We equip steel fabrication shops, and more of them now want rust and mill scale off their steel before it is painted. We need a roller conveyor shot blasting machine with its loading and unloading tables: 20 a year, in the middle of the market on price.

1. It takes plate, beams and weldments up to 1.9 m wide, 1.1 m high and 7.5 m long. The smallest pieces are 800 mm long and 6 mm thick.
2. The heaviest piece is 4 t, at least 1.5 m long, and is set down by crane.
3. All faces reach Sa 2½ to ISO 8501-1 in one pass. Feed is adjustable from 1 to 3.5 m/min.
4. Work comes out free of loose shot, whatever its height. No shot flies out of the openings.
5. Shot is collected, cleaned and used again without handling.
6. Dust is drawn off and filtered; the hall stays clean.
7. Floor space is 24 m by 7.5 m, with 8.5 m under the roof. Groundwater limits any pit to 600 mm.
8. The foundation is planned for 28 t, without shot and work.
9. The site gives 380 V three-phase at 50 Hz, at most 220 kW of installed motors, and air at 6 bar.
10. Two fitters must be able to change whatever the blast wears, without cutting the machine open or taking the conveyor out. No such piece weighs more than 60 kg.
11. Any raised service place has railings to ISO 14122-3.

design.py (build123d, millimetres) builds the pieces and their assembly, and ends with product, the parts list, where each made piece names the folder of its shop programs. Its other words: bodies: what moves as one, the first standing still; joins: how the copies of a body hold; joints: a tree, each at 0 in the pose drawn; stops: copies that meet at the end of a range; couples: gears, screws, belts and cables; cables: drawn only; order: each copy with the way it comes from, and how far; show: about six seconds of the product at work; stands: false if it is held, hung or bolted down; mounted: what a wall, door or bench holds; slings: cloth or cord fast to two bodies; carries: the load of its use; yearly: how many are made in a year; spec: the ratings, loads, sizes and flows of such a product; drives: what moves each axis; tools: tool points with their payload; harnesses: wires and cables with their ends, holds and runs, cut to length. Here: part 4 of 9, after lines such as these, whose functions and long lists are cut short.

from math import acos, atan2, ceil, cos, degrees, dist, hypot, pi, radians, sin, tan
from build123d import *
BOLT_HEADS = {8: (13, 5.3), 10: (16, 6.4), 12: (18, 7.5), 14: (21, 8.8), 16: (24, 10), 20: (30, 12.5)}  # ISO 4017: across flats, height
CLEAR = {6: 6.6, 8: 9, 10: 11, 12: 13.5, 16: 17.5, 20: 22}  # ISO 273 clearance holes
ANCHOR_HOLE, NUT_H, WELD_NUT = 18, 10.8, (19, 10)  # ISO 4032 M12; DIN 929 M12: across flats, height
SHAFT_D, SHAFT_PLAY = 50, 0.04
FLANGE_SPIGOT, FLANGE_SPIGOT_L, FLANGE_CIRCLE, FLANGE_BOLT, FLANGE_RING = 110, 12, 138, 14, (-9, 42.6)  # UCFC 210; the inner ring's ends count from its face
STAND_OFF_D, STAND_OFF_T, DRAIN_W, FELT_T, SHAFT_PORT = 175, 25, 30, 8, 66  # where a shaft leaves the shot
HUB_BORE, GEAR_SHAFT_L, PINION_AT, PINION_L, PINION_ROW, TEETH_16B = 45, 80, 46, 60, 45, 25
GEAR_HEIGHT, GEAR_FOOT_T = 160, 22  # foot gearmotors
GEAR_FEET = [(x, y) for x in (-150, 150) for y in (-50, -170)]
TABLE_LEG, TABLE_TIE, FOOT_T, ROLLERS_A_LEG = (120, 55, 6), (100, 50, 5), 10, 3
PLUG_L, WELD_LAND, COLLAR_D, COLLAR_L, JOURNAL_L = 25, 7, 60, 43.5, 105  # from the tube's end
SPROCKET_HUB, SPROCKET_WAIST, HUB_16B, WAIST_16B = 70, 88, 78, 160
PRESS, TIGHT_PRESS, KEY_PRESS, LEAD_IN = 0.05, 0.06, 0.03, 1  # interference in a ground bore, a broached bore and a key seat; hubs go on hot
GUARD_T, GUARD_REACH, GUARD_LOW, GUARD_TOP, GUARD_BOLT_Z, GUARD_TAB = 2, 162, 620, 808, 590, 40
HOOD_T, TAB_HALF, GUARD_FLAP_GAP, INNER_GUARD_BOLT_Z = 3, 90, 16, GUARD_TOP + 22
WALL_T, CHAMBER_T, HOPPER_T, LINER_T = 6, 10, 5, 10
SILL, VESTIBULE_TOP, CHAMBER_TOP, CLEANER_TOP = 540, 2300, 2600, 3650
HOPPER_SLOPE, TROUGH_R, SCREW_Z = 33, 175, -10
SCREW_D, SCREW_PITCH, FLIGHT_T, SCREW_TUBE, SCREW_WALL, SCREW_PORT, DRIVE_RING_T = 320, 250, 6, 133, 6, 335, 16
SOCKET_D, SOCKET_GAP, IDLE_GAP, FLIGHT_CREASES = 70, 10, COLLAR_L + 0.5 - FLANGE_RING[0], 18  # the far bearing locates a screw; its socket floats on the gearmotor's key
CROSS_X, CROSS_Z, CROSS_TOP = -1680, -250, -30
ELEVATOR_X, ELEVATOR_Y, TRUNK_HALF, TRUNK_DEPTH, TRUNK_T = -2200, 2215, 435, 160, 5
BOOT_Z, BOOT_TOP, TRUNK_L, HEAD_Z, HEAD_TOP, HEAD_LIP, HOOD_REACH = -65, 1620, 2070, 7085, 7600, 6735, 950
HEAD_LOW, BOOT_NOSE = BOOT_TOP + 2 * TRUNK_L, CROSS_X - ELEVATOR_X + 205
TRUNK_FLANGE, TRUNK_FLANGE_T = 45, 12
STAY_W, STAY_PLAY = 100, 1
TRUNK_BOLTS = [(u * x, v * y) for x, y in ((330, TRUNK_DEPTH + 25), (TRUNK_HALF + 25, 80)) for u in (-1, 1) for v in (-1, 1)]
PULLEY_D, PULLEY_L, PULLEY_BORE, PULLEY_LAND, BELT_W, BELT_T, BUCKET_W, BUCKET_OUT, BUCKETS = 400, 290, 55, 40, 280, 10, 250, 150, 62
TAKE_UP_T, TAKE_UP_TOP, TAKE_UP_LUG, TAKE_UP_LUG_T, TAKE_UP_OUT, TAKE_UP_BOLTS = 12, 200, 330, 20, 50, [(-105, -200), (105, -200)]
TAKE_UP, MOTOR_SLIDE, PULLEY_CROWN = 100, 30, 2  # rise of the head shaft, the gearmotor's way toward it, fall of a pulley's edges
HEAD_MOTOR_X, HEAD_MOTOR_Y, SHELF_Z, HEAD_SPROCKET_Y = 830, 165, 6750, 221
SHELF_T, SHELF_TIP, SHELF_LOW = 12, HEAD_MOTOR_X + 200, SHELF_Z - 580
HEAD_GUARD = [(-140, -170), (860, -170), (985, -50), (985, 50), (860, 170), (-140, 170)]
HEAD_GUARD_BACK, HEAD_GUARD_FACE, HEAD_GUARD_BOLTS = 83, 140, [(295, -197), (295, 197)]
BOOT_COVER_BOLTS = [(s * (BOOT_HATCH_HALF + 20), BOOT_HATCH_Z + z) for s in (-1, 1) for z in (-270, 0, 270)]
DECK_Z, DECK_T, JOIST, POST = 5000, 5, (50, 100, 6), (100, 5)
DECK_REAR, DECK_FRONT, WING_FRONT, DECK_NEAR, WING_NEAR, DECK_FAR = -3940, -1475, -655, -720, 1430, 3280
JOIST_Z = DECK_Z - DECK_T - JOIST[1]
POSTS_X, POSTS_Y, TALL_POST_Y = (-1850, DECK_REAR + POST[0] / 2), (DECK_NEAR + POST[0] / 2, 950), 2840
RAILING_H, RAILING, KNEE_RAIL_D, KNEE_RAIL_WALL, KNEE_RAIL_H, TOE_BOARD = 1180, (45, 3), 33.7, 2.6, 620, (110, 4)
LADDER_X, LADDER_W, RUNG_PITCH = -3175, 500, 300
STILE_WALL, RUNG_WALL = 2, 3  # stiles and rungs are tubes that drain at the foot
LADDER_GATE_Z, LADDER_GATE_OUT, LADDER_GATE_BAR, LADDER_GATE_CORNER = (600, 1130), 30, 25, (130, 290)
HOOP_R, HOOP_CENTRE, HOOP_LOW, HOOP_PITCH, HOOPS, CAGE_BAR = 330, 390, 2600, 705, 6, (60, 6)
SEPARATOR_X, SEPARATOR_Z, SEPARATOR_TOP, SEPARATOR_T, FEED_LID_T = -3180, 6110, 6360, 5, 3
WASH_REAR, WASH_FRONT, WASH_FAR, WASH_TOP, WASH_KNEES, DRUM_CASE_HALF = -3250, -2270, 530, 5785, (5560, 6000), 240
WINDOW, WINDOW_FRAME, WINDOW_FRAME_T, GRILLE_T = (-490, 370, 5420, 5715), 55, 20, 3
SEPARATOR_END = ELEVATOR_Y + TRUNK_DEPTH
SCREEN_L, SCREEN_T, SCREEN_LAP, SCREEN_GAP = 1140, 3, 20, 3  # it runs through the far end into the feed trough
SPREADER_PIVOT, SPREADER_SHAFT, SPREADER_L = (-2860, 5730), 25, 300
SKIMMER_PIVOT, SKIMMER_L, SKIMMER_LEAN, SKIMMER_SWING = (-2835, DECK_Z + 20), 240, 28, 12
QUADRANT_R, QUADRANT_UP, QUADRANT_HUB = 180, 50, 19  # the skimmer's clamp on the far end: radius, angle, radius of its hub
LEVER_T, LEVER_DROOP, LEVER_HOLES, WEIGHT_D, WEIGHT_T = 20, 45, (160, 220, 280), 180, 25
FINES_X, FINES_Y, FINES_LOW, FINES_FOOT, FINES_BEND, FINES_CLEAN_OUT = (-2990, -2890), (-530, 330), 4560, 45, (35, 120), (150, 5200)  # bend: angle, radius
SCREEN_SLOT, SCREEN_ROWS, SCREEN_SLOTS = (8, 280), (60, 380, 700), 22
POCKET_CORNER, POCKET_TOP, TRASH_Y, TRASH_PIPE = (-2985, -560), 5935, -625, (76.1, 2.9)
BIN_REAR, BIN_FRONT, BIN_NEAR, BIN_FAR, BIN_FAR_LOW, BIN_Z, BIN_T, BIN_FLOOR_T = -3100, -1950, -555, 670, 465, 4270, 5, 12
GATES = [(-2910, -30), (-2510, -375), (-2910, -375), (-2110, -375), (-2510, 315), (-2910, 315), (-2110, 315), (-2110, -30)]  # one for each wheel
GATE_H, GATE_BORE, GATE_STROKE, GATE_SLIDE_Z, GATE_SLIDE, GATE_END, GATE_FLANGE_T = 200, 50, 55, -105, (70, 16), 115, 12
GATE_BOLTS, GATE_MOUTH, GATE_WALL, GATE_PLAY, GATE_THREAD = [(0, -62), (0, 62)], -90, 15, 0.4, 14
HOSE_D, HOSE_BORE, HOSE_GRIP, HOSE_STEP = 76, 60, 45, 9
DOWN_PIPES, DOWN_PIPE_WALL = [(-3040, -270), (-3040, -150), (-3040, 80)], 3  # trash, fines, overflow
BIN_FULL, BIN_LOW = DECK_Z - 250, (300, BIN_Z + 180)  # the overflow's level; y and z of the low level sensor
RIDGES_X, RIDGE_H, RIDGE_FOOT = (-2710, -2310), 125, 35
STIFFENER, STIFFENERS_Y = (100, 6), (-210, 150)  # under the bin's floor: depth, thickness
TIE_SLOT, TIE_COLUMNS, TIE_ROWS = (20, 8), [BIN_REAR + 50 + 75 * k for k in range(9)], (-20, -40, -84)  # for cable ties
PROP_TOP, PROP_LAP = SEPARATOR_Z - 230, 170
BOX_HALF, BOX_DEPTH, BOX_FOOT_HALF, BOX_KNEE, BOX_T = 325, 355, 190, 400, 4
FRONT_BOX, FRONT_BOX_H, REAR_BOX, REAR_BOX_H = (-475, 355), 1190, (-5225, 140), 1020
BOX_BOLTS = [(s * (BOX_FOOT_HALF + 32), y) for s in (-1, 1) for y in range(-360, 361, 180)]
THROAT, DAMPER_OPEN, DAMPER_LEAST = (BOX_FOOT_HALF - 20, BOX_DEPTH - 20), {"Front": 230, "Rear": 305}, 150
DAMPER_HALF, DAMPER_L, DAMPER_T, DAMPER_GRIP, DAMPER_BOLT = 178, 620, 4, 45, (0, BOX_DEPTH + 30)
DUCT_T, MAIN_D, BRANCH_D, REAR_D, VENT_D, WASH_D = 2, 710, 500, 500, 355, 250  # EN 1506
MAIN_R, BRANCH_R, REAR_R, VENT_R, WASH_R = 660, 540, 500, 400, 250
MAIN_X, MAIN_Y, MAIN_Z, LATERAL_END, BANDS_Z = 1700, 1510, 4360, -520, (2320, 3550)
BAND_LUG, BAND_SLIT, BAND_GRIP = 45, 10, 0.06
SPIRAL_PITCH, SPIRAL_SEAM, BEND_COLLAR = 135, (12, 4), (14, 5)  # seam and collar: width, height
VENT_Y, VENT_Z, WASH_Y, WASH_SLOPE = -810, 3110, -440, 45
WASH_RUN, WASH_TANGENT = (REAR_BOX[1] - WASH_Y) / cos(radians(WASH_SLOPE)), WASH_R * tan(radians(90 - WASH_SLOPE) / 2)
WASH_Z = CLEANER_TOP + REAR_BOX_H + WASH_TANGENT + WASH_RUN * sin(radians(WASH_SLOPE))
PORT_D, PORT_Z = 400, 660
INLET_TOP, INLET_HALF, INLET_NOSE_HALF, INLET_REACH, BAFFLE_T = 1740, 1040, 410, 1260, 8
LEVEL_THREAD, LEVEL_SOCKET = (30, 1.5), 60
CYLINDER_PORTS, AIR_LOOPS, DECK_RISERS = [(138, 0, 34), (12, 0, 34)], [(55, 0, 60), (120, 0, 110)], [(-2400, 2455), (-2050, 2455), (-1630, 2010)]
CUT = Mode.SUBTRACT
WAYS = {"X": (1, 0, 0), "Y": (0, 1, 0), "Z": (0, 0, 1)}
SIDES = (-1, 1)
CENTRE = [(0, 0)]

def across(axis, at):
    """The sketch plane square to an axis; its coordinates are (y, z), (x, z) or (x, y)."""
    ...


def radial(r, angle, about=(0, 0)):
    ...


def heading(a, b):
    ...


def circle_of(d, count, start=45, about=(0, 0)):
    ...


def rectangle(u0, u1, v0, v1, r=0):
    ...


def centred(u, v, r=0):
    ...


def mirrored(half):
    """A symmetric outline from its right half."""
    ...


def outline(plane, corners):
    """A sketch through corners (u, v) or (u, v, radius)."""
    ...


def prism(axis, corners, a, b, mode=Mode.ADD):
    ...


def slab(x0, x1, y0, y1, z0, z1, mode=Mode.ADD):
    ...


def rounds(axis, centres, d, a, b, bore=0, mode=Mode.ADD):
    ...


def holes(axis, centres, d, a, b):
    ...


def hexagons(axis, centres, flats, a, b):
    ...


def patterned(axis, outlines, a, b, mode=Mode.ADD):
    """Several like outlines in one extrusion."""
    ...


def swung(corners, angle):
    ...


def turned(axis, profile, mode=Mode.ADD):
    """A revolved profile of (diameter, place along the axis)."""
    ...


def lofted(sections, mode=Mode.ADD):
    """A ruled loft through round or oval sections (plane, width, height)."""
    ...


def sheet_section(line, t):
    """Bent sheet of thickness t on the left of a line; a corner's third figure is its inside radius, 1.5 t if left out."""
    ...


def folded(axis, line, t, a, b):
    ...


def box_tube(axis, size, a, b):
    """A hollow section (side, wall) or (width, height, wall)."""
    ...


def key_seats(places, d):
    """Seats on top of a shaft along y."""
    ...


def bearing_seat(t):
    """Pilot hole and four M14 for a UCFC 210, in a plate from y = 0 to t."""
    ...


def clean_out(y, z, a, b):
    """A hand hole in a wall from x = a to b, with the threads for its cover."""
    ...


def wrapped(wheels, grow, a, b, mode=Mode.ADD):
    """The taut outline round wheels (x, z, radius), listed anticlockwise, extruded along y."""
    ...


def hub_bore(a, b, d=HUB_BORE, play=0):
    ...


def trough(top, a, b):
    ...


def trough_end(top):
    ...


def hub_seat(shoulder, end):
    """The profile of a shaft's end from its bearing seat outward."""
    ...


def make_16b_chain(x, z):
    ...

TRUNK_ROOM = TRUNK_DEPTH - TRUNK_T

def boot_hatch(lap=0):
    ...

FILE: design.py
def casing_strip(low, high):
    slab(0, TRUNK_T, -TRUNK_ROOM, TRUNK_ROOM, low, high)


def make_boot_front():
    with BuildPart() as part:
        casing_strip(CROSS_TOP - TRUNK_T, BOOT_TOP)
    return part.part


def make_boot_cover():
    with BuildPart() as part:
        prism("Y", boot_hatch(40), -TRUNK_T, 0)
        holes("Y", BOOT_COVER_BOLTS, CLEAR[8], -TRUNK_T, 0)
    return part.part


def make_trunk_half():
    with BuildPart() as part:
        folded("Z", mirrored([(TRUNK_HALF, 0), (TRUNK_HALF, TRUNK_DEPTH)]), TRUNK_T, 0, TRUNK_L)
    return part.part


def make_trunk_flange(hole=CLEAR[12]):
    with BuildPart() as part:
        prism("Z", centred(TRUNK_HALF + TRUNK_FLANGE, TRUNK_DEPTH + TRUNK_FLANGE, 5), 0, TRUNK_FLANGE_T)
        prism("Z", centred(TRUNK_HALF, TRUNK_DEPTH), 0, TRUNK_FLANGE_T, CUT)
        holes("Z", TRUNK_BOLTS, hole, 0, TRUNK_FLANGE_T)
    return part.part


def make_tapped_trunk_flange():
    return make_trunk_flange(12)


def make_trunk_stay():
    """A fork on the deck that steadies the trunk and covers the gap round it"""
    u, v = TRUNK_HALF + STAY_W, TRUNK_DEPTH + STAY_W
    with BuildPart() as part:
        prism("Z", mirrored([(u, -v, 20), (u, v, 20), (TRUNK_HALF + STAY_PLAY, v), (TRUNK_HALF + STAY_PLAY, -TRUNK_DEPTH)]), 0, TRUNK_T)
    return part.part


def hood_line():
    """The discharge hood, from the head's top down to the separator's trough."""
    return [(-TRUNK_HALF, HEAD_TOP), (-TRUNK_HALF, HEAD_TOP - 70), (180 - HOOD_REACH, HEAD_TOP - 100), (-HOOD_REACH, HEAD_Z + 200), (-HOOD_REACH, SEPARATOR_TOP)]


def head_chain_slope():
    return heading((0, HEAD_Z + TAKE_UP / 2), (HEAD_MOTOR_X, SHELF_Z + GEAR_HEIGHT))


def head_chain():
    """From the middle of the head shaft's rise, on the far side's face, with x toward the motor."""
    return Pos(0, TRUNK_DEPTH, HEAD_Z + TAKE_UP / 2) * Rot(0, -head_chain_slope(), 0)


def make_head_side():
    with BuildPart() as part:
        prism("Y", [(-TRUNK_HALF, SEPARATOR_TOP), (-TRUNK_HALF, HEAD_LOW), (TRUNK_HALF, HEAD_LOW), (TRUNK_HALF, HEAD_TOP), *hood_line()], 0, TRUNK_T)
        prism("Y", rectangle(-60, 60, HEAD_Z - 60, HEAD_Z + TAKE_UP + 60, 8), 0, TRUNK_T, CUT)
        holes("Y", [(x, HEAD_Z + z) for x, z in TAKE_UP_BOLTS], CLEAR[12], 0, TRUNK_T)
        holes("Y", [(p.X, p.Z) for p in ((head_chain() * Pos(x, 0, z)).position for x, z in HEAD_GUARD_BOLTS)], 8, 0, TRUNK_T)
    return part.part


def make_head_hood():
    with BuildPart() as part:
        folded("Y", hood_line(), TRUNK_T, -TRUNK_ROOM, TRUNK_ROOM)
    return part.part


def make_head_front():
    with BuildPart() as part:
        casing_strip(HEAD_LOW, HEAD_TOP)
    return part.part


def make_head_back():
    """Its top is folded down into the chute that leads to the separator's screw"""
    with BuildPart() as part:
        folded("Y", [(SEPARATOR_X + TROUGH_R - ELEVATOR_X, SEPARATOR_TOP + 1), (-TRUNK_HALF, HEAD_LIP), (-TRUNK_HALF, HEAD_LOW)], TRUNK_T, -TRUNK_ROOM, TRUNK_ROOM)
    return part.part


def make_head_lid():
    with BuildPart() as part:
        prism("Z", centred(TRUNK_HALF + TRUNK_FLANGE, TRUNK_DEPTH + TRUNK_FLANGE, 5), 0, TRUNK_T)
        holes("Z", TRUNK_BOLTS, CLEAR[12], 0, TRUNK_T)
    return part.part

def make_take_up_plate():
    """It carries a head bearing, is drawn up by its bolt and clamped through its slots. The gearmotor follows it in the slots of its shelf."""
    with BuildPart() as part:
        folded("X", [(TAKE_UP_OUT + 30, TAKE_UP_TOP), (0, TAKE_UP_TOP), (0, TAKE_UP_BOLTS[0][1] - TAKE_UP - 30)], TAKE_UP_T, -135, 135)
        bearing_seat(TAKE_UP_T)
        patterned("Y", [rectangle(x - 7, x + 7, z - TAKE_UP - 7, z + 7, 7) for x, z in TAKE_UP_BOLTS], 0, TAKE_UP_T, CUT)
        holes("Z", [(0, TAKE_UP_OUT)], 12, TAKE_UP_TOP - TAKE_UP_T, TAKE_UP_TOP)
    return part.part


def make_take_up_lug():
    with BuildPart() as part:
        prism("Z", mirrored([(135, 0), (135, TAKE_UP_OUT + 30, 10)]), -TAKE_UP_LUG_T, 0)
        holes("Z", [(0, TAKE_UP_OUT)], CLEAR[12], -TAKE_UP_LUG_T, 0)
    return part.part


def pulley_casting(stock=0):
    """Bars between two discs, so that no shot lodges under the belt."""
    half, hub, web, bars = PULLEY_L / 2, 90, 16, 16
    rounds("Y", CENTRE, PULLEY_D + 2 * stock, -half - stock, half + stock, bore=PULLEY_BORE - 2 * stock)
    turned("Y", rectangle(hub, PULLEY_D - 40, web - half, half - web, 4), CUT)
    patterned("Y", [swung(rectangle(150, PULLEY_D, -20, 20), 360 * (k + 0.5) / bars) for k in range(bars)], 25 - half, half - 25, CUT)
    holes("Y", circle_of(230, 4), 90, -PULLEY_L, PULLEY_L)


PULLEY_FACE = [(d, y) for y, d in mirrored([(-PULLEY_L / 2, PULLEY_D - 2 * PULLEY_CROWN), (-PULLEY_L / 5, PULLEY_D)])]


def make_cage_pulley():
    """Its crown keeps the belt in the middle."""
    with BuildPart() as part:
        pulley_casting()
        for s, taper in zip(SIDES, (PULLEY_FACE[:2], PULLEY_FACE[:1:-1])):
            turned("Y", [*taper, (PULLEY_D + 10, taper[1][1]), (PULLEY_D + 10, s * PULLEY_L / 2)], CUT)
        hub_bore(-PULLEY_L / 2, PULLEY_L / 2, PULLEY_BORE)
    return part.part


def pulley_shaft_profile(face, tip, drive_end=None):
    """It slides through the pulley and is pressed in only over the last land. Its shoulders lie against the bearings on these faces."""
    slack, tight, edge, shoulder = PULLEY_BORE - SHAFT_PLAY, PULLEY_BORE + PRESS, PULLEY_L / 2, face + FLANGE_RING[0] - 0.5
    seat = [(slack, -edge), (slack, edge - PULLEY_LAND - LEAD_IN), (tight, edge - PULLEY_LAND), (tight, edge)]
    neck = [(PULLEY_NECK, edge + 2), (PULLEY_NECK, shoulder), (SHAFT_D - SHAFT_PLAY, shoulder)]
    plain_end = [(SHAFT_D - SHAFT_PLAY, tip - 2), (SHAFT_D - 4, tip), (0, tip)]
    return [*((d, -y) for d, y in [*neck, *plain_end][::-1]), *seat, *neck, *(drive_end or plain_end)]


PULLEY_NECK = PULLEY_BORE - 0.5
BOOT_SHAFT = pulley_shaft_profile(TRUNK_DEPTH + STAND_OFF_T, TRUNK_DEPTH + STAND_OFF_T + JOURNAL_L - IDLE_GAP)
HEAD_SHAFT = pulley_shaft_profile(TRUNK_DEPTH + TAKE_UP_T, HEAD_SPROCKET_Y, hub_seat(HEAD_SPROCKET_Y, HEAD_SPROCKET_Y + PINION_L + 10))
HEAD_KEY_Y = HEAD_SPROCKET_Y + PINION_L / 2


def make_boot_shaft():
    with BuildPart() as part:
        turned("Y", BOOT_SHAFT)
        key_seats([0], PULLEY_BORE)
    return part.part


def make_head_shaft():
    with BuildPart() as part:
        turned("Y", HEAD_SHAFT)
        key_seats([0], PULLEY_BORE)
        key_seats([HEAD_KEY_Y], HUB_BORE)
    return part.part


def bucket():
    """On the belt's face x = 0, its mouth toward +z."""
    with BuildPart() as part:
        prism("Y", [(-1, -60), (70, -60), (BUCKET_OUT, 40), (-1, 80)], -BUCKET_W / 2, BUCKET_W / 2)
        prism("Y", [(4, -56), (68, -56), (BUCKET_OUT + 27, 80), (4, 80)], 4 - BUCKET_W / 2, BUCKET_W / 2 - 4, CUT)
    return part.part


def make_bucket_belt():
    """The belt with its bolted buckets, as one"""
    r, run = PULLEY_D / 2 + BELT_T, HEAD_Z - BOOT_Z
    pulleys, cup = [(0, s * run / 2, PULLEY_D / 2) for s in SIDES], bucket()
    along = [k * 2 * (run + pi * r) / BUCKETS for k in range(BUCKETS // 2)]
    rising = [Pos(0, 0, min(s, run) - run / 2) * Rot(0, -degrees(max(s - run, 0) / r), 0) * Pos(r, 0, 0) for s in along]
    with BuildPart() as part:
        wrapped(pulleys, BELT_T, -BELT_W / 2, BELT_W / 2)
        wrapped(pulleys, 0.1, -BELT_W, BELT_W, CUT)
        add([Rot(0, turn, 0) * at * cup for turn in (0, 180) for at in rising])
    return part.part


def shelf_slant():
    prism("Y", [(TRUNK_HALF + 40, SHELF_LOW), (SHELF_TIP, SHELF_LOW), (SHELF_TIP, SHELF_Z - 90)], -TRUNK_DEPTH, TRUNK_DEPTH, CUT)


def make_motor_shelf():
    with BuildPart() as part:
        folded("X", [(TRUNK_DEPTH, SHELF_Z), (-TRUNK_DEPTH, SHELF_Z), (-TRUNK_DEPTH, SHELF_LOW)], SHELF_T, TRUNK_HALF, SHELF_TIP)
        shelf_slant()
        feet = [(HEAD_MOTOR_X + x, HEAD_MOTOR_Y + y) for x, y in GEAR_FEET]
        patterned("Z", [rectangle(x - MOTOR_SLIDE - 7, x + 12, y - 7, y + 7, 7) for x, y in feet], SHELF_Z - SHELF_T, SHELF_Z, CUT)
    return part.part


def make_shelf_gusset():
    with BuildPart() as part:
        slab(TRUNK_HALF, SHELF_TIP, TRUNK_ROOM - SHELF_T, TRUNK_ROOM, SHELF_LOW, SHELF_Z - SHELF_T)
        shelf_slant()
    return part.part


def guard_tray(face, foot, out, drop, flaps):
    """A plate on y = face, with flaps so far out from its first edges, and two legs whose flanges lie on y = foot."""
    half, middle = HEAD_GUARD[-1][1], HEAD_GUARD_BOLTS[0][0]
    prism("Y", HEAD_GUARD, face, face + GUARD_T)
    for a, b in zip(HEAD_GUARD[:flaps], [*HEAD_GUARD[1:], HEAD_GUARD[0]]):
        along = Vector(b[0] - a[0], 0, b[1] - a[1]).normalized()
        plane = Plane((a[0], face, a[1]), Vector(WAYS["Y"]).cross(along), along)
        extrude(outline(plane, sheet_section([(0, 0), (out, 0), (out, -drop)], GUARD_T)), amount=dist(a, b), dir=along)
    legs = mirrored([(half + GUARD_TAB, foot), (half + out, foot), (half + out, face)])
    folded("X", [(y, z) for z, y in legs], GUARD_T, middle - TAB_HALF, middle + TAB_HALF)
    holes("Y", HEAD_GUARD_BOLTS, CLEAR[8], foot, foot + GUARD_T)


def make_elevator_guard():
    with BuildPart() as part:
        guard_tray(HEAD_GUARD_FACE, GUARD_T, 3.5 * GUARD_T, HEAD_GUARD_FACE - HEAD_GUARD_BACK, len(HEAD_GUARD))
    return part.part


def make_elevator_guard_back():
    """It closes the guard behind the chain; its slots let the head shaft rise and the gearmotor follow"""
    motor = (head_chain().inverse() * Pos(HEAD_MOTOR_X, 0, SHELF_Z + GEAR_HEIGHT)).position
    with BuildPart() as part:
        guard_tray(HEAD_GUARD_BACK, 0, 2 * GUARD_T, 20, 1)
        half = HUB_16B / 2 + 5
        prism("Y", swung(centred(half, half + TAKE_UP / 2, half), -head_chain_slope()), 0, HEAD_GUARD_FACE, CUT)
        slot = swung(rectangle(-half - MOTOR_SLIDE, half + 5, -half, half, half), -head_chain_slope())
        prism("Y", [(motor.X + u, motor.Z + v, r) for u, v, r in slot], 0, HEAD_GUARD_FACE, CUT)
    return part.part


def make_elevator_chain():
    return make_16b_chain(HEAD_MOTOR_X, SHELF_Z + GEAR_HEIGHT - HEAD_Z)


# ======== Separator and bin, in the machine's frame
WASH_NEAR = DECK_NEAR + SEPARATOR_T
DRUM_CASE_X = (SEPARATOR_X - DRUM_CASE_HALF, SEPARATOR_X + DRUM_CASE_HALF)
DRUM_LID_BOLTS = [((DECK_NEAR + WASH_FAR) / 2, SEPARATOR_TOP - 25)]
SEPARATOR_FRONT = [(WASH_FRONT, DECK_Z), (WASH_FRONT, WASH_TOP), (DRUM_CASE_X[1] + 130, WASH_TOP), (DRUM_CASE_X[1], WASH_TOP + 130), (DRUM_CASE_X[1], SEPARATOR_TOP)]
SEPARATOR_BACK = [(DRUM_CASE_X[0], SEPARATOR_TOP), (DRUM_CASE_X[0], WASH_KNEES[1]), (WASH_REAR, WASH_KNEES[0]), (WASH_REAR, DECK_Z)]
SHED_LINE = [(DRUM_CASE_X[0] + 10, WASH_KNEES[1]), (SPREADER_PIVOT[0] - 6.1, SPREADER_PIVOT[1] - SPREADER_L + 15)]  # its lip meets the flap
SHED_SLOPE = -heading(*SHED_LINE)


def separator_wall(line):
    folded("Y", line, SEPARATOR_T, WASH_NEAR, WASH_FAR)
    holes("X", DRUM_LID_BOLTS, 8, *DRUM_CASE_X)


def make_separator_front():
    with BuildPart() as part:
        separator_wall(SEPARATOR_FRONT)
        prism("X", rectangle(*WINDOW, 5), WASH_FRONT - SEPARATOR_T, WASH_FRONT, CUT)
    return part.part


def make_separator_back():
    with BuildPart() as part:
        separator_wall(SEPARATOR_BACK)
        holes("X", [(WASH_Y, WASH_Z)], WASH_D - 2 * DUCT_T, WASH_REAR, WASH_REAR + SEPARATOR_T)
        clean_out(*FINES_CLEAN_OUT, WASH_REAR, WASH_REAR + SEPARATOR_T)
    return part.part


def separator_end():
    prism("Y", SEPARATOR_FRONT + SEPARATOR_BACK, 0, SEPARATOR_T)
    holes("Y", [SPREADER_PIVOT, SKIMMER_PIVOT], SPREADER_SHAFT + 0.3, 0, SEPARATOR_T)


def make_separator_near_end():
    with BuildPart() as part:
        separator_end()
        holes("Y", [(SEPARATOR_X, SEPARATOR_Z)], SHAFT_PORT, 0, SEPARATOR_T)
    return part.part


def make_separator_far_end():
    with BuildPart() as part:
        separator_end()
        holes("Y", [(SEPARATOR_X, SEPARATOR_Z)], SCREW_D + 2 * (SCREEN_T + SCREEN_GAP), 0, SEPARATOR_T)
        holes("Y", [radial(QUADRANT_R, QUADRANT_UP, SKIMMER_PIVOT)], 8, 0, SEPARATOR_T)
    return part.part


def make_drum_lid():
    with BuildPart() as part:
        folded("Y", mirrored([(-DRUM_CASE_HALF, -40), (-DRUM_CASE_HALF, 3)]), GUARD_T, DECK_NEAR, WASH_FAR + SEPARATOR_T)
        holes("X", [(y, z - SEPARATOR_TOP) for y, z in DRUM_LID_BOLTS], CLEAR[8], -DRUM_CASE_HALF - GUARD_T, DRUM_CASE_HALF + GUARD_T)
    return part.part


def make_feed_trough():
    with BuildPart() as part:
        trough(SEPARATOR_TOP - SEPARATOR_Z, WASH_FAR + SEPARATOR_T, SEPARATOR_END)
    return part.part


def make_feed_trough_end():
    with BuildPart() as part:
        trough_end(SEPARATOR_TOP - SEPARATOR_Z)
        prism("Y", mirrored([(POST[0] / 2 + 10, PROP_TOP - PROP_LAP - SEPARATOR_Z, 10), (POST[0], -TROUGH_R)]), 0, WALL_T)
    return part.part


def make_trough_prop():
    """It carries the far end of the feed trough and its gearmotor"""
    return make_bar(POST, PROP_TOP - DECK_Z)


def make_feed_trough_lid():
    with BuildPart() as part:
        slab(-TROUGH_R - 15, TROUGH_R + 15, WASH_FAR + SEPARATOR_T, SEPARATOR_END, 0, FEED_LID_T)
        slab(ELEVATOR_X - HOOD_REACH - SEPARATOR_X, TROUGH_R + 15, ELEVATOR_Y - TRUNK_DEPTH, SEPARATOR_END, 0, FEED_LID_T, CUT)
    return part.part


def make_screen_drum():
    with BuildPart() as part:
        rounds("Y", CENTRE, SCREW_D + 2 * SCREEN_T, 0, SCREEN_L, bore=SCREW_D)
        slot = rectangle(SCREW_D / 3, SCREW_D, -SCREEN_SLOT[0] / 2, SCREEN_SLOT[0] / 2)
        for y in SCREEN_ROWS:
            patterned("Y", [swung(slot, 360 * (k + 0.5) / SCREEN_SLOTS) for k in range(SCREEN_SLOTS)], y, y + SCREEN_SLOT[1], CUT)
    return part.part


def make_window_frame():
    y0, y1, z0, z1 = WINDOW
    with BuildPart() as part:
        prism("X", rectangle(y0 - WINDOW_FRAME, y1 + WINDOW_FRAME, z0 - WINDOW_FRAME, z1 + WINDOW_FRAME, 5), 0, WINDOW_FRAME_T)
        prism("X", rectangle(y0 - 12, y1 + 12, z0 - 12, z1 + 12), 0, WINDOW_FRAME_T, CUT)
    return part.part


def make_window_grille():
    y0, y1, z0, z1 = WINDOW
    with BuildPart() as part:
        prism("X", rectangle(y0 - 10, y1 + 10, z0 - 10, z1 + 10), 0, GRILLE_T)
        patterned("X", [rectangle(y, y + 200, z, z + 12) for y in range(y0 + 8, y1 - 200, 215) for z in range(z0 + 10, z1 - 12, 24)], 0, GRILLE_T, CUT)
    return part.part


def on_shed(x, above=0):
    """The point (x, z) of the shed plate's underside, or of a plane so far above it."""
    return x, SHED_LINE[0][1] - (x - SHED_LINE[0][0]) * tan(radians(SHED_SLOPE)) + above / cos(radians(SHED_SLOPE))


TRASH_X, TRASH_Z = on_shed(DOWN_PIPES[0][0])
TRASH_MOUTH = Pos(TRASH_X, TRASH_Y, TRASH_Z) * Rot(0, SHED_SLOPE, 0)
TRASH_RUN = [(DOWN_PIPES[0][1], DECK_Z), (TRASH_Y, TRASH_Z)]
TRASH_LEAN = heading(*TRASH_RUN) - 90
TRASH_FOOT = Pos(*DOWN_PIPES[0], DECK_Z) * Rot(TRASH_LEAN, 0, 0)


def make_shed_plate():
    """It leads the screened shot forward to the spreader flap"""
    with BuildPart() as part:
        folded("Y", SHED_LINE, SEPARATOR_T, WASH_NEAR, WASH_FAR)
        with Locations(TRASH_MOUTH):
            Hole(HOSE_BORE / 2)
    return part.part


def make_trash_pocket():
    """It stands on the shed plate and catches what leaves the open end of the screen"""
    back, (front, side) = SHED_LINE[0][0] + 90, POCKET_CORNER
    with BuildPart() as part:
        folded("Z", [(front, WASH_NEAR), (front, side), (back, side)], SCREEN_T, DECK_Z, POCKET_TOP)
        floor = [on_shed(back, SEPARATOR_T), on_shed(front - 2.5 * SCREEN_T, SEPARATOR_T)]
        prism("Y", [*floor, (front, floor[1][1]), (front, DECK_Z), (back, DECK_Z)], WASH_NEAR, side, CUT)
    return part.part


def make_trash_pipe():
    """From the first down pipe up to the trash pocket, mitred to the deck and the shed plate"""
    d, wall = TRASH_PIPE
    with BuildPart() as part:
        rounds("Z", CENTRE, d, -d, dist(*TRASH_RUN) + d, bore=d - 2 * wall)
        split(bisect_by=Plane(Rot(-TRASH_LEAN, 0, 0)))
        split(bisect_by=Plane(TRASH_FOOT.inverse() * TRASH_MOUTH), keep=Keep.BOTTOM)
    return part.part


def make_skimmer_plate():
    """It parts the fines, which the air bends back, from the good shot. It is swung on its shaft to set the cut"""
    with BuildPart() as part:
        slab(-SEPARATOR_T / 2, SEPARATOR_T / 2, WASH_NEAR + 1, WASH_FAR - 1, SPREADER_SHAFT / 2, SKIMMER_L)
    return part.part


def make_skimmer_quadrant():
    """A bolt in its slot clamps it to the separator's far end"""
    rim, r = QUADRANT_R + 25, QUADRANT_HUB
    with BuildPart() as part:
        prism("Y", [(-r, -r, r - 1), (r, -r), (rim, -65, 15), (rim, 65, 15), (r, r), (-r, r, r - 1)], 0, SEPARATOR_T)
        holes("Y", CENTRE, SPREADER_SHAFT + 0.2, 0, SEPARATOR_T)
        with BuildSketch(across("Y", 0)):
            with BuildLine(mode=Mode.PRIVATE):
                arc = CenterArc((0, 0), QUADRANT_R, -SKIMMER_SWING, 2 * SKIMMER_SWING)
            SlotArc(arc, CLEAR[8])
        extrude(amount=SEPARATOR_T, both=True, mode=CUT)
    return part.part


def make_spreader_shaft():
    with BuildPart() as part:
        rounds("Y", CENTRE, SPREADER_SHAFT, DECK_NEAR - 50, WASH_FAR + SEPARATOR_T + 20)
    return part.part


def make_spreader_flap():
    """Its weight presses it on the shed plate's lip, where it dams and spreads the shot into a curtain"""
    with BuildPart() as part:
        slab(-SEPARATOR_T / 2, SEPARATOR_T / 2, WASH_NEAR + 1, WASH_FAR - 1, -SPREADER_L, -SPREADER_SHAFT / 2)
    return part.part


def make_spreader_lever():
    """The weight is bolted to one of its holes."""
    with BuildPart() as part:
        prism("Y", rectangle(-35, LEVER_HOLES[-1] + 35, -35, 35, 30), 0, LEVER_T)
        holes("Y", CENTRE, SPREADER_SHAFT + 0.2, 0, LEVER_T)
        holes("Y", [(x, 0) for x in LEVER_HOLES], 12, 0, LEVER_T)
    return part.part


def make_spreader_weight():
    with BuildPart() as part:
        rounds("Y", CENTRE, WEIGHT_D, -WEIGHT_T, 0, bore=CLEAR[12])
    return part.part


FINES_OUTLET = (sum(FINES_X) / 2, DOWN_PIPES[1][1])
FINES_LINE = [(FINES_Y[1], DECK_Z - DECK_T), (FINES_Y[1], DECK_Z - 30), (FINES_OUTLET[1] + FINES_FOOT, FINES_LOW), (FINES_OUTLET[1] - FINES_FOOT, FINES_LOW),
              (FINES_Y[0], DECK_Z - 30), (FINES_Y[0], DECK_Z - DECK_T)]
FINES_KNEE = BIN_Z + 60
FINES_RUN = [(DOWN_PIPES[1][0], BIN_Z - GATE_H), (DOWN_PIPES[1][0], FINES_KNEE),
             (FINES_OUTLET[0], FINES_KNEE + (FINES_OUTLET[0] - DOWN_PIPES[1][0]) / tan(radians(FINES_BEND[0]))), (FINES_OUTLET[0], FINES_LOW - SCREEN_T)]


def make_fines_funnel():
    """It hangs under the slot in the deck behind the skimmer"""
    with BuildPart() as part:
        folded("X", FINES_LINE, SCREEN_T, *FINES_X)
        holes("Z", [FINES_OUTLET], HOSE_BORE - 2 * DOWN_PIPE_WALL, FINES_LOW - SCREEN_T, FINES_LOW)
    return part.part


def make_fines_cheek():
    land, top = 3 * SCREEN_T, DECK_Z - DECK_T
    with BuildPart() as part:
        prism("X", [(y + (land if y > FINES_OUTLET[1] else -land), z if z == top else z - land) for y, z in FINES_LINE], 0, SCREEN_T)
    return part.part


def make_fines_pipe():
    """From the funnel down through the bin"""
    with BuildPart() as part:
        with BuildLine() as way:
            FilletPolyline(*((x, FINES_OUTLET[1], z) for x, z in FINES_RUN), radius=FINES_BEND[1])
        with BuildSketch(across("Z", FINES_RUN[0][1])) as section:
            with Locations(DOWN_PIPES[1]):
                Circle(HOSE_BORE / 2)
                Circle(HOSE_BORE / 2 - DOWN_PIPE_WALL, mode=CUT)
        sweep(section.sketch, way.line)
    return part.part


def make_bin_end(sensor=False):
    """Its two ears hang the bin between the cross joists."""
    low, high = BIN_Z + BIN_FLOOR_T, DECK_Z - DECK_T
    near, far = DECK_NEAR + JOIST[0], POSTS_Y[1] - JOIST[0] / 2
    root = (BIN_FAR_LOW + 0.7 * (BIN_FAR - BIN_FAR_LOW), low + 0.7 * (high - low))
    with BuildPart() as part:
        prism("X", [(BIN_NEAR, low), (BIN_FAR_LOW, low), root, (far, JOIST_Z), (far, high), (near, high), (near, JOIST_Z), (BIN_NEAR, JOIST_Z - 60)], 0, BIN_T)
        if sensor:
            holes("X", [BIN_LOW], LEVEL_THREAD[0], 0, BIN_T)  # M30 x 1.5
    return part.part


def make_rear_bin_end():
    return make_bin_end(sensor=True)


def make_bin_ridge():
    """It stiffens the floor between two rows of gates and sheds the shot to them"""
    with BuildPart() as part:
        folded("Y", mirrored([(-RIDGE_H - RIDGE_FOOT, 0), (-RIDGE_H, 0), (0, RIDGE_H)]), BIN_T, BIN_NEAR + BIN_T, BIN_FAR_LOW - BIN_T)
    return part.part


def make_bin_stiffener():
    """A flat bar on edge under the floor, across the ridges. The air lines and the valves' cable are tied to its slots"""
    (depth, t), (u, v) = STIFFENER, (size / 2 for size in TIE_SLOT)
    rear, front = BIN_REAR + BIN_T, BIN_FRONT - BIN_T
    with BuildPart() as part:
        prism("Y", [(rear, 0), (rear, -depth, 25), (front - 3 * depth, -depth, 25), (front, -25), (front, 0)], -t / 2, t / 2)
        patterned("Y", [rectangle(x - u, x + u, z - v, z + v, v) for x in TIE_COLUMNS for z in TIE_ROWS], -t / 2, t / 2, CUT)
    return part.part


def make_bin_side():
    with BuildPart() as part:
        slab(BIN_REAR + BIN_T, BIN_FRONT - BIN_T, BIN_NEAR, BIN_NEAR + BIN_T, BIN_Z + BIN_FLOOR_T, DECK_Z - DECK_T)
    return part.part


def make_bin_slope():
    """Both edges are folded upright, square to floor, ridges and deck"""
    low, high = BIN_Z + BIN_FLOOR_T, DECK_Z - DECK_T
    with BuildPart() as part:
        folded("X", [(BIN_FAR_LOW, low), (BIN_FAR_LOW, low + RIDGE_H + 25), (BIN_FAR, high - 50), (BIN_FAR, high)], BIN_T, BIN_REAR + BIN_T, BIN_FRONT - BIN_T)
    return part.part


def make_bin_floor():
    with BuildPart() as part:
        low, high = BIN_Z, BIN_Z + BIN_FLOOR_T
        slab(BIN_REAR - 8, BIN_FRONT + 8, BIN_NEAR - 8, BIN_FAR_LOW + 8, low, high)
        holes("Z", GATES, 70, low, high)
        holes("Z", [(x + u, y + v) for x, y in GATES for u, v in GATE_BOLTS], 12, low, high)
        holes("Z", DOWN_PIPES, HOSE_BORE + 0.4, low, high)
    return part.part


def make_down_pipe(top=DECK_Z - DECK_T):
    with BuildPart() as part:
        rounds("Z", CENTRE, HOSE_BORE, BIN_Z - GATE_H, top, bore=HOSE_BORE - 2 * DOWN_PIPE_WALL)
    return part.part


def make_overflow_pipe():
    """A standpipe that takes what rises above the full bin's level."""
    return make_down_pipe(BIN_FULL)


# ======== Platform; bars lie along x from 0
HALF_RAIL, RAILING_POST_L = RAILING[0] / 2, DECK_T + RAILING_H - RAILING[0]
LADDER_SIDES = (LADDER_X - LADDER_W / 2, LADDER_X + LADDER_W / 2)
# Runs of railing: start, heading, length, middle posts. The runs along y take the corners.
RUNS = {"Front": ((DECK_FRONT - HALF_RAIL, DECK_NEAR), 90, WING_NEAR - DECK_NEAR + RAILING[0], 1),
        "Wing": ((WING_FRONT - HALF_RAIL, WING_NEAR), 90, DECK_FAR - WING_NEAR, 1),
        "Rear": ((DECK_REAR + HALF_RAIL, DECK_FAR), -90, DECK_FAR - DECK_NEAR, 2),
        "Near": ((WASH_FRONT, DECK_NEAR + HALF_RAIL), 0, DECK_FRONT - WASH_FRONT - RAILING[0], 0),
        "Step": ((DECK_FRONT, WING_NEAR + HALF_RAIL), 0, WING_FRONT - DECK_FRONT - RAILING[0], 0),
        "Duct side": ((DECK_REAR + RAILING[0], DECK_NEAR + HALF_RAIL), 0, DRUM_CASE_X[0] - 5 - DECK_REAR - RAILING[0], 0),
        "Far": ((WING_FRONT - RAILING[0], DECK_FAR - HALF_RAIL), 180, WING_FRONT - RAILING[0] - LADDER_SIDES[1], 1),
        "Ladder side": ((LADDER_SIDES[0], DECK_FAR - HALF_RAIL), 180, LADDER_SIDES[0] - DECK_REAR - RAILING[0], 0)}
# Whether a run has a post of its own under its start and its end
END_POSTS = {"Front": (1, 1), "Wing": (1, 1), "Rear": (1, 1), "Near": (1, 0), "Step": (0, 0), "Duct side": (0, 1), "Far": (0, 1), "Ladder side": (1, 0)}
CORNERS = {"Near": [("Front", 0)], "Step": [("Front", 1), ("Wing", 0)], "Duct side": [("Rear", 1)], "Far": [("Wing", 1)], "Ladder side": [("Rear", 0)]}  # run and end that it meets
# Toe boards, folded round the corner posts: the runs that each serves, and its line
TOE_BOARDS = {"Front": (("Front", "Near"), [(DECK_FRONT, WING_NEAR + RAILING[0]), (DECK_FRONT, DECK_NEAR), (WASH_FRONT, DECK_NEAR)]),
              "Wing": (("Wing", "Far"), [(LADDER_SIDES[1], DECK_FAR), (WING_FRONT, DECK_FAR), (WING_FRONT, WING_NEAR), (DECK_FRONT + TOE_BOARD[1], WING_NEAR)]),
              "Rear": (("Rear", "Duct side", "Ladder side"), [(DRUM_CASE_X[0] - 5, DECK_NEAR), (DECK_REAR, DECK_NEAR), (DECK_REAR, DECK_FAR), (LADDER_SIDES[0], DECK_FAR)])}


def run_frame(run):
    (x, y), turn, _, _ = RUNS[run]
    return Pos(x, y, DECK_Z) * Rot(0, 0, turn)


def post_places(run):
    """The feet of a run's end posts, and those of its middle posts."""
    at, (length, middles) = run_frame(run), RUNS[run][2:]
    ends = [u for u, has in zip((HALF_RAIL, length - HALF_RAIL), END_POSTS[run]) if has]
    return [[at * Pos(u, 0, -DECK_T) * UPRIGHT for u in row] for row in (ends, [length * (k + 1) / (middles + 1) for k in range(middles)])]


def decking(rear, front, near):
    """Floor plate, notched round the railing's posts, which stand on the joists."""
    slab(rear, front, near, DECK_FAR, -DECK_T, 0)
    feet, half = [at.position for run in RUNS for row in post_places(run) for at in row], HALF_RAIL + 5
    patterned("Z", [rectangle(p.X - half, p.X + half, p.Y - half, p.Y + half, 4) for p in feet if rear < p.X < front], -DECK_T, 0, CUT)


def make_bar(size, length):
    with BuildPart() as part:
        box_tube("X", size, 0, length)
    return part.part


def make_front_post():
    return make_bar(POST, JOIST_Z - VESTIBULE_TOP)


def make_rear_post():
    return make_bar(POST, JOIST_Z - CLEANER_TOP)


def make_tall_post():
    return make_bar(POST, JOIST_Z - FOOT_T)


def make_post_foot():
    with BuildPart() as part:
        prism("Z", centred(130, 130, 5), 0, FOOT_T)
        holes("Z", [(-85, 0), (0, -85)], ANCHOR_HOLE, 0, FOOT_T)
    return part.part


def make_long_joist():
    return make_bar(JOIST, DECK_FAR - DECK_NEAR)


def make_cross_joist():
    return make_bar(JOIST, DECK_FRONT - DECK_REAR - 2 * JOIST[0])


def make_wing_joist():
    return make_bar(JOIST, DECK_FAR - WING_NEAR)


def make_short_joist():
    return make_bar(JOIST, WING_FRONT - DECK_FRONT - JOIST[0])


def make_deck_plate():
    with BuildPart() as part:
        decking(DECK_REAR, DECK_FRONT, DECK_NEAR)
        prism("Z", rectangle(SPREADER_PIVOT[0] + 35, WASH_FRONT - 20, BIN_NEAR + 15, WASH_FAR - 10, 60), -DECK_T, 0, CUT)
        holes("Z", DOWN_PIPES[:1], HOSE_BORE - 2 * DOWN_PIPE_WALL, -DECK_T, 0)
        prism("Z", rectangle(*FINES_X, *FINES_Y, 5), -DECK_T, 0, CUT)
        patterned("Z", [rectangle(x - 25, x + 25, y - 35, y + 35, 4) for x, y in DECK_RISERS], -DECK_T, 0, CUT)
        u, v = TRUNK_HALF + TRUNK_FLANGE + 10, TRUNK_DEPTH + TRUNK_FLANGE + 10
        prism("Z", rectangle(ELEVATOR_X - u, ELEVATOR_X + u, ELEVATOR_Y - v, ELEVATOR_Y + v, 10), -DECK_T, 0, CUT)
    return part.part


def make_wing_plate():
    with BuildPart() as part:
        decking(DECK_FRONT, WING_FRONT, WING_NEAR)
    return part.part


def make_railing_post():
    return make_bar(RAILING, RAILING_POST_L)


def make_middle_railing_post():
    with BuildPart() as part:
        box_tube("X", RAILING, 0, RAILING_POST_L)
        holes("Z", [(DECK_T + KNEE_RAIL_H, 0)], ceil(KNEE_RAIL_D), -HALF_RAIL, HALF_RAIL)
    return part.part


def make_handrail(run):
    return make_bar(RAILING, RUNS[run][2])


def make_knee_rail(run):
    start, end = (RAILING[0] * post for post in END_POSTS[run])
    with BuildPart() as part:
        rounds("X", CENTRE, KNEE_RAIL_D, start, RUNS[run][2] - end, bore=KNEE_RAIL_D - 2 * KNEE_RAIL_WALL)
    return part.part


def make_toe_board(name):
    (height, t), (_, line) = TOE_BOARD, TOE_BOARDS[name]
    with BuildPart() as part:
        folded("Z", [line[0], *((*p, 1.5 * RAILING[1]) for p in line[1:-1]), line[-1]], t, 0, height)
    return part.part


def make_ladder():
    rungs, t = [(30, DECK_Z - 15 - k * RUNG_PITCH) for k in range(DECK_Z // RUNG_PITCH + 1)], STILE_WALL
    with BuildPart() as part:
        patterned("Z", [rectangle(s * LADDER_W / 2, s * (LADDER_W / 2 + 25), 0, 60) for s in SIDES], 0, DECK_Z + RAILING_H)
        patterned("Z", [rectangle(s * LADDER_W / 2, s * (LADDER_W / 2 + 90), 0, 60) for s in SIDES], 0, FOOT_T)
        holes("Z", [(s * (LADDER_W / 2 + 60), 30) for s in SIDES], ANCHOR_HOLE, 0, FOOT_T)
        rounds("X", rungs, 25, -LADDER_W / 2, LADDER_W / 2)
        patterned("Z", [rectangle(s * (LADDER_W / 2 + t), s * (LADDER_W / 2 + 25 - t), t, 60 - t) for s in SIDES], 0, DECK_Z + RAILING_H - t, CUT)
        holes("X", rungs, 25 - 2 * RUNG_WALL, -LADDER_W / 2 - t, LADDER_W / 2 + t)
    return part.part


def make_ladder_gate_hinge():
    """Post bracket and pin of a self-closing gate; the post's face lies at y = LADDER_GATE_OUT"""
    low, high = LADDER_GATE_Z
    with BuildPart() as part:
        slab(-18, 18, LADDER_GATE_OUT - 6, LADDER_GATE_OUT, low - 8, high + 9)
        for z in (low - 8, high + 1):
            prism("Z", mirrored([(18, LADDER_GATE_OUT), (18, -18, 15)]), z, z + 8)
        rounds("Z", CENTRE, 15.9, low, high + 1)
    return part.part


def make_ladder_gate():
    """It opens onto the deck, its slanted corner passing the feed screw's motor; the spring in its hinge tube shuts it against the other post"""
    (low, high), bar, reach, (back, drop) = LADDER_GATE_Z, LADDER_GATE_BAR, LADDER_W + RAILING[0] + LADDER_GATE_BAR / 2, LADDER_GATE_CORNER
    with BuildPart() as part:
        for inset, mode in ((0, Mode.ADD), (bar, CUT)):
            end, foot, top, r = reach - inset, low + inset, high - inset, 60 - inset
            prism("Y", [(0, foot), (end, foot, r), (end, high - drop, r), (end - back, top, r), (0, top)], -bar / 4, bar / 4, mode)
        slab(reach - bar, reach, 0, LADDER_GATE_OUT, low + 100, low + 160)
        rounds("Z", CENTRE, 34, low, high)
        holes("Z", CENTRE, 16, low, high)
    return part.part


HOOP_LINE = mirrored([(-LADDER_W / 2 - 25, 5), (-LADDER_W / 2 - 25, 80, 20), (-HOOP_R, 220, 20), (-HOOP_R, HOOP_CENTRE + HOOP_R, HOOP_R)])


def make_cage_hoop():
    width, t = CAGE_BAR
    with BuildPart() as part:
        folded("Z", HOOP_LINE, t, 0, width)
    return part.part


def make_cage_strap():
    width, t = CAGE_BAR
    with BuildPart() as part:
        slab(0, t, -width / 2, width / 2, 0, (HOOPS - 1) * HOOP_PITCH + width)
    return part.part


# ======== Settling boxes and ducts
def box_line(height):
    return [(BOX_FOOT_HALF, 0), (BOX_HALF, BOX_KNEE), (BOX_HALF, height)]


def make_box_side(height, port=None, port_z=None, taps=(), damper=False):
    with BuildPart() as part:
        prism("Y", mirrored(box_line(height)), 0, BOX_T)
        if port:
            holes("Y", [(0, port_z)], port - 20, 0, BOX_T)
        if taps:
            holes("Y", taps, 8, 0, BOX_T)
        if damper:
            slab(-DAMPER_HALF - 1, DAMPER_HALF + 1, 0, BOX_T, 0, DAMPER_T + 1, CUT)
    return part.part

def make_box_end(height):
    with BuildPart() as part:
        folded("Y", box_line(height - BOX_T), BOX_T, BOX_T - BOX_DEPTH, BOX_DEPTH - BOX_T)
    return part.part


def make_box_hood(height, port):
    """One end and the top."""
    with BuildPart() as part:
        folded("Y", [*box_line(height), (-BOX_HALF, height)], BOX_T, BOX_T - BOX_DEPTH, BOX_DEPTH - BOX_T)
        holes("Z", CENTRE, port, height - BOX_T, height)
    return part.part


def make_box_flange():
    with BuildPart() as part:
        prism("Z", centred(BOX_FOOT_HALF + 50, BOX_DEPTH + 45, 5), 0, FOOT_T)
        prism("Z", centred(BOX_FOOT_HALF + 5, BOX_DEPTH), 0, FOOT_T, CUT)
        slab(-DAMPER_HALF - 1, DAMPER_HALF + 1, 0, 2 * BOX_DEPTH, 0, FOOT_T, CUT)
        holes("Z", BOX_BOLTS, CLEAR[8], 0, FOOT_T)
    return part.part


def make_damper():
    """It slides on the roof, under the box's far side; a bolt in its slot clamps it. Its inner edge is y = 0"""
    r, first = CLEAR[8] / 2, DAMPER_BOLT[1] - THROAT[1]
    with BuildPart() as part:
        folded("X", [(0, 0), (DAMPER_L, 0), (DAMPER_L, DAMPER_GRIP)], DAMPER_T, -DAMPER_HALF, DAMPER_HALF)
        prism("Z", rectangle(-r, r, first - r, first + 2 * THROAT[1] - DAMPER_LEAST + r, r), 0, DAMPER_T, CUT)
    return part.part


def port_bolts():
    return circle_of(PORT_D + 20, 2, 90, (0, PORT_Z))


def make_front_box_near_side():
    return make_box_side(FRONT_BOX_H, VENT_D, VENT_Z - VESTIBULE_TOP)


def make_front_box_far_side():
    return make_box_side(FRONT_BOX_H, damper=True)


def make_front_box_end():
    return make_box_end(FRONT_BOX_H)


def make_front_box_hood():
    return make_box_hood(FRONT_BOX_H, BRANCH_D - 20)


def make_rear_box_near_side():
    return make_box_side(REAR_BOX_H, PORT_D, PORT_Z, port_bolts())


def make_rear_box_far_side():
    return make_box_side(REAR_BOX_H, REAR_D, MAIN_Z - CLEANER_TOP, damper=True)


def make_rear_box_end():
    return make_box_end(REAR_BOX_H)


def make_rear_box_hood():
    return make_box_hood(REAR_BOX_H, WASH_D - 2 * DUCT_T)


def make_port_cover():
    with BuildPart() as part:
        rounds("Y", [(0, PORT_Z)], PORT_D + 60, -BOX_T, 0)
        holes("Y", port_bolts(), CLEAR[8], -BOX_T, 0)
    return part.part


def make_duct(d, length):
    with BuildPart() as part:
        rounds("Z", CENTRE, d, 0, length, bore=d - 2 * DUCT_T)
    return part.part


def make_spiral_duct(d, length):
    """EN 1506 duct; its spiral lock seam is drawn as rings"""
    width, height = SPIRAL_SEAM
    seams = [corner for z in range(SPIRAL_PITCH, length - width, SPIRAL_PITCH) for corner in ((d, z - width / 2), (d + 2 * height, z), (d, z + width / 2))]
    with BuildPart() as part:
        turned("Z", [(d - 2 * DUCT_T, 0), (d, 0), *seams, (d, length), (d - 2 * DUCT_T, length)])
    return part.part


def bend_end(r, angle):
    """Where a bend ends that starts up z and turns toward +x."""
    return Pos(r, 0, 0) * Rot(0, angle, 0) * Pos(-r, 0, 0)


def make_elbow(d, r, angle, seams):
    """A segmented bend with standing seams and a collar at each end."""
    step = angle / seams
    oval = 1 / cos(radians(step / 2))
    mitres = [Plane(bend_end(r, step * (k + 0.5)) * Pos(r - r * oval, 0, 0)) for k in range(seams)]
    end, bore = Plane(bend_end(r, angle)), d - 2 * DUCT_T
    width, height = BEND_COLLAR
    collar = [(0, d + 2 * height), (width, d + 2 * height), (width + 1, d)]
    seams = [(at.offset(z), size * oval, size) for at in mitres for z, size in ((-4, d), (0, d + 12), (4, d))]
    with BuildPart() as part:
        lofted([*((Plane.XY.offset(z), size, size) for z, size in collar), *seams, *((end.offset(-z), size, size) for z, size in collar[::-1])])
        lofted([(Plane.XY.offset(-1), bore, bore), *((at, bore * oval, bore) for at in mitres), (end.offset(1), bore, bore)], CUT)
    return part.part


BRANCH_X = FRONT_BOX[0] + MAIN_Y - FRONT_BOX[1]  # the branch leaves at 45 degrees
BRANCH_RUN = hypot(BRANCH_X - FRONT_BOX[0], MAIN_Y - FRONT_BOX[1]) - BRANCH_R
DUCTS = {"Main riser": (MAIN_D, MAIN_Z - MAIN_R - INLET_TOP),  # diameter, length
         "Branch riser": (BRANCH_D, MAIN_Z - BRANCH_R - VESTIBULE_TOP - FRONT_BOX_H),
         "Rear duct": (REAR_D, LATERAL_END - REAR_BOX[0] - REAR_R),
         "Rear duct stub": (REAR_D, MAIN_Y - REAR_R - REAR_BOX[1] - BOX_DEPTH),
         "Vent riser": (VENT_D, VENT_Z - VENT_R - VESTIBULE_TOP),
         "Wash duct": (WASH_D, WASH_REAR - REAR_BOX[0] - WASH_R),
         "Wash slant": (WASH_D, WASH_RUN - WASH_R - WASH_TANGENT)}
ELBOWS = {"Main elbow": (MAIN_D, MAIN_R, 90, 5), "Branch elbow": (BRANCH_D, BRANCH_R, 90, 3), "Rear elbow": (REAR_D, REAR_R, 90, 3),  # diameter, radius, angle, seams
          "Vent elbow": (VENT_D, VENT_R, 90, 4), "Wash elbow": (WASH_D, WASH_R, 90, 3), "Wash bend": (WASH_D, WASH_R, 90 - WASH_SLOPE, 2)}


def make_duct_lateral():
    """A reducing 45 degree branch, about the point where the two axes meet."""
    start, cone, end = MAIN_X - MAIN_R - BRANCH_X, LATERAL_END + 400 - BRANCH_X, LATERAL_END - BRANCH_X
    with BuildPart() as part:
        for less, mode in ((0, Mode.ADD), (2 * DUCT_T, CUT)):
            turned("X", [(0, start), (MAIN_D - less, start), (MAIN_D - less, cone), (REAR_D - less, end + 50), (REAR_D - less, end), (0, end)], mode)
            with BuildSketch(Plane((0, 0, 0), x_dir=(1, -1, 0), z_dir=(-1, -1, 0))):
                Circle((BRANCH_D - less) / 2)
            extrude(amount=BRANCH_RUN, mode=mode)
    return part.part


def make_duct_band():
    """Its screw draws two lugs together across the slit."""
    bore, r, screw = MAIN_D - BAND_GRIP, MAIN_D / 2, [(MAIN_D / 2 + BAND_LUG - 12, 0)]
    with BuildPart() as part:
        turned("Z", [(bore, -20), (MAIN_D + 6, -20), (MAIN_D + 6, -8), (MAIN_D + 36, -5), (MAIN_D + 36, 5), (MAIN_D + 6, 8), (MAIN_D + 6, 20), (bore, 20)])
        slab(r + 1, r + BAND_LUG, -BAND_SLIT, BAND_SLIT, -15, 15)
        slab(r - 1, r + BAND_LUG, -BAND_SLIT / 2, BAND_SLIT / 2, -20, 20, CUT)
        rounds("Y", screw, 8, -BAND_SLIT, 30)
        for s in SIDES:
            hexagons("Y", screw, BOLT_HEADS[8][0], s * BAND_SLIT, s * (BAND_SLIT + 6))
    return part.part
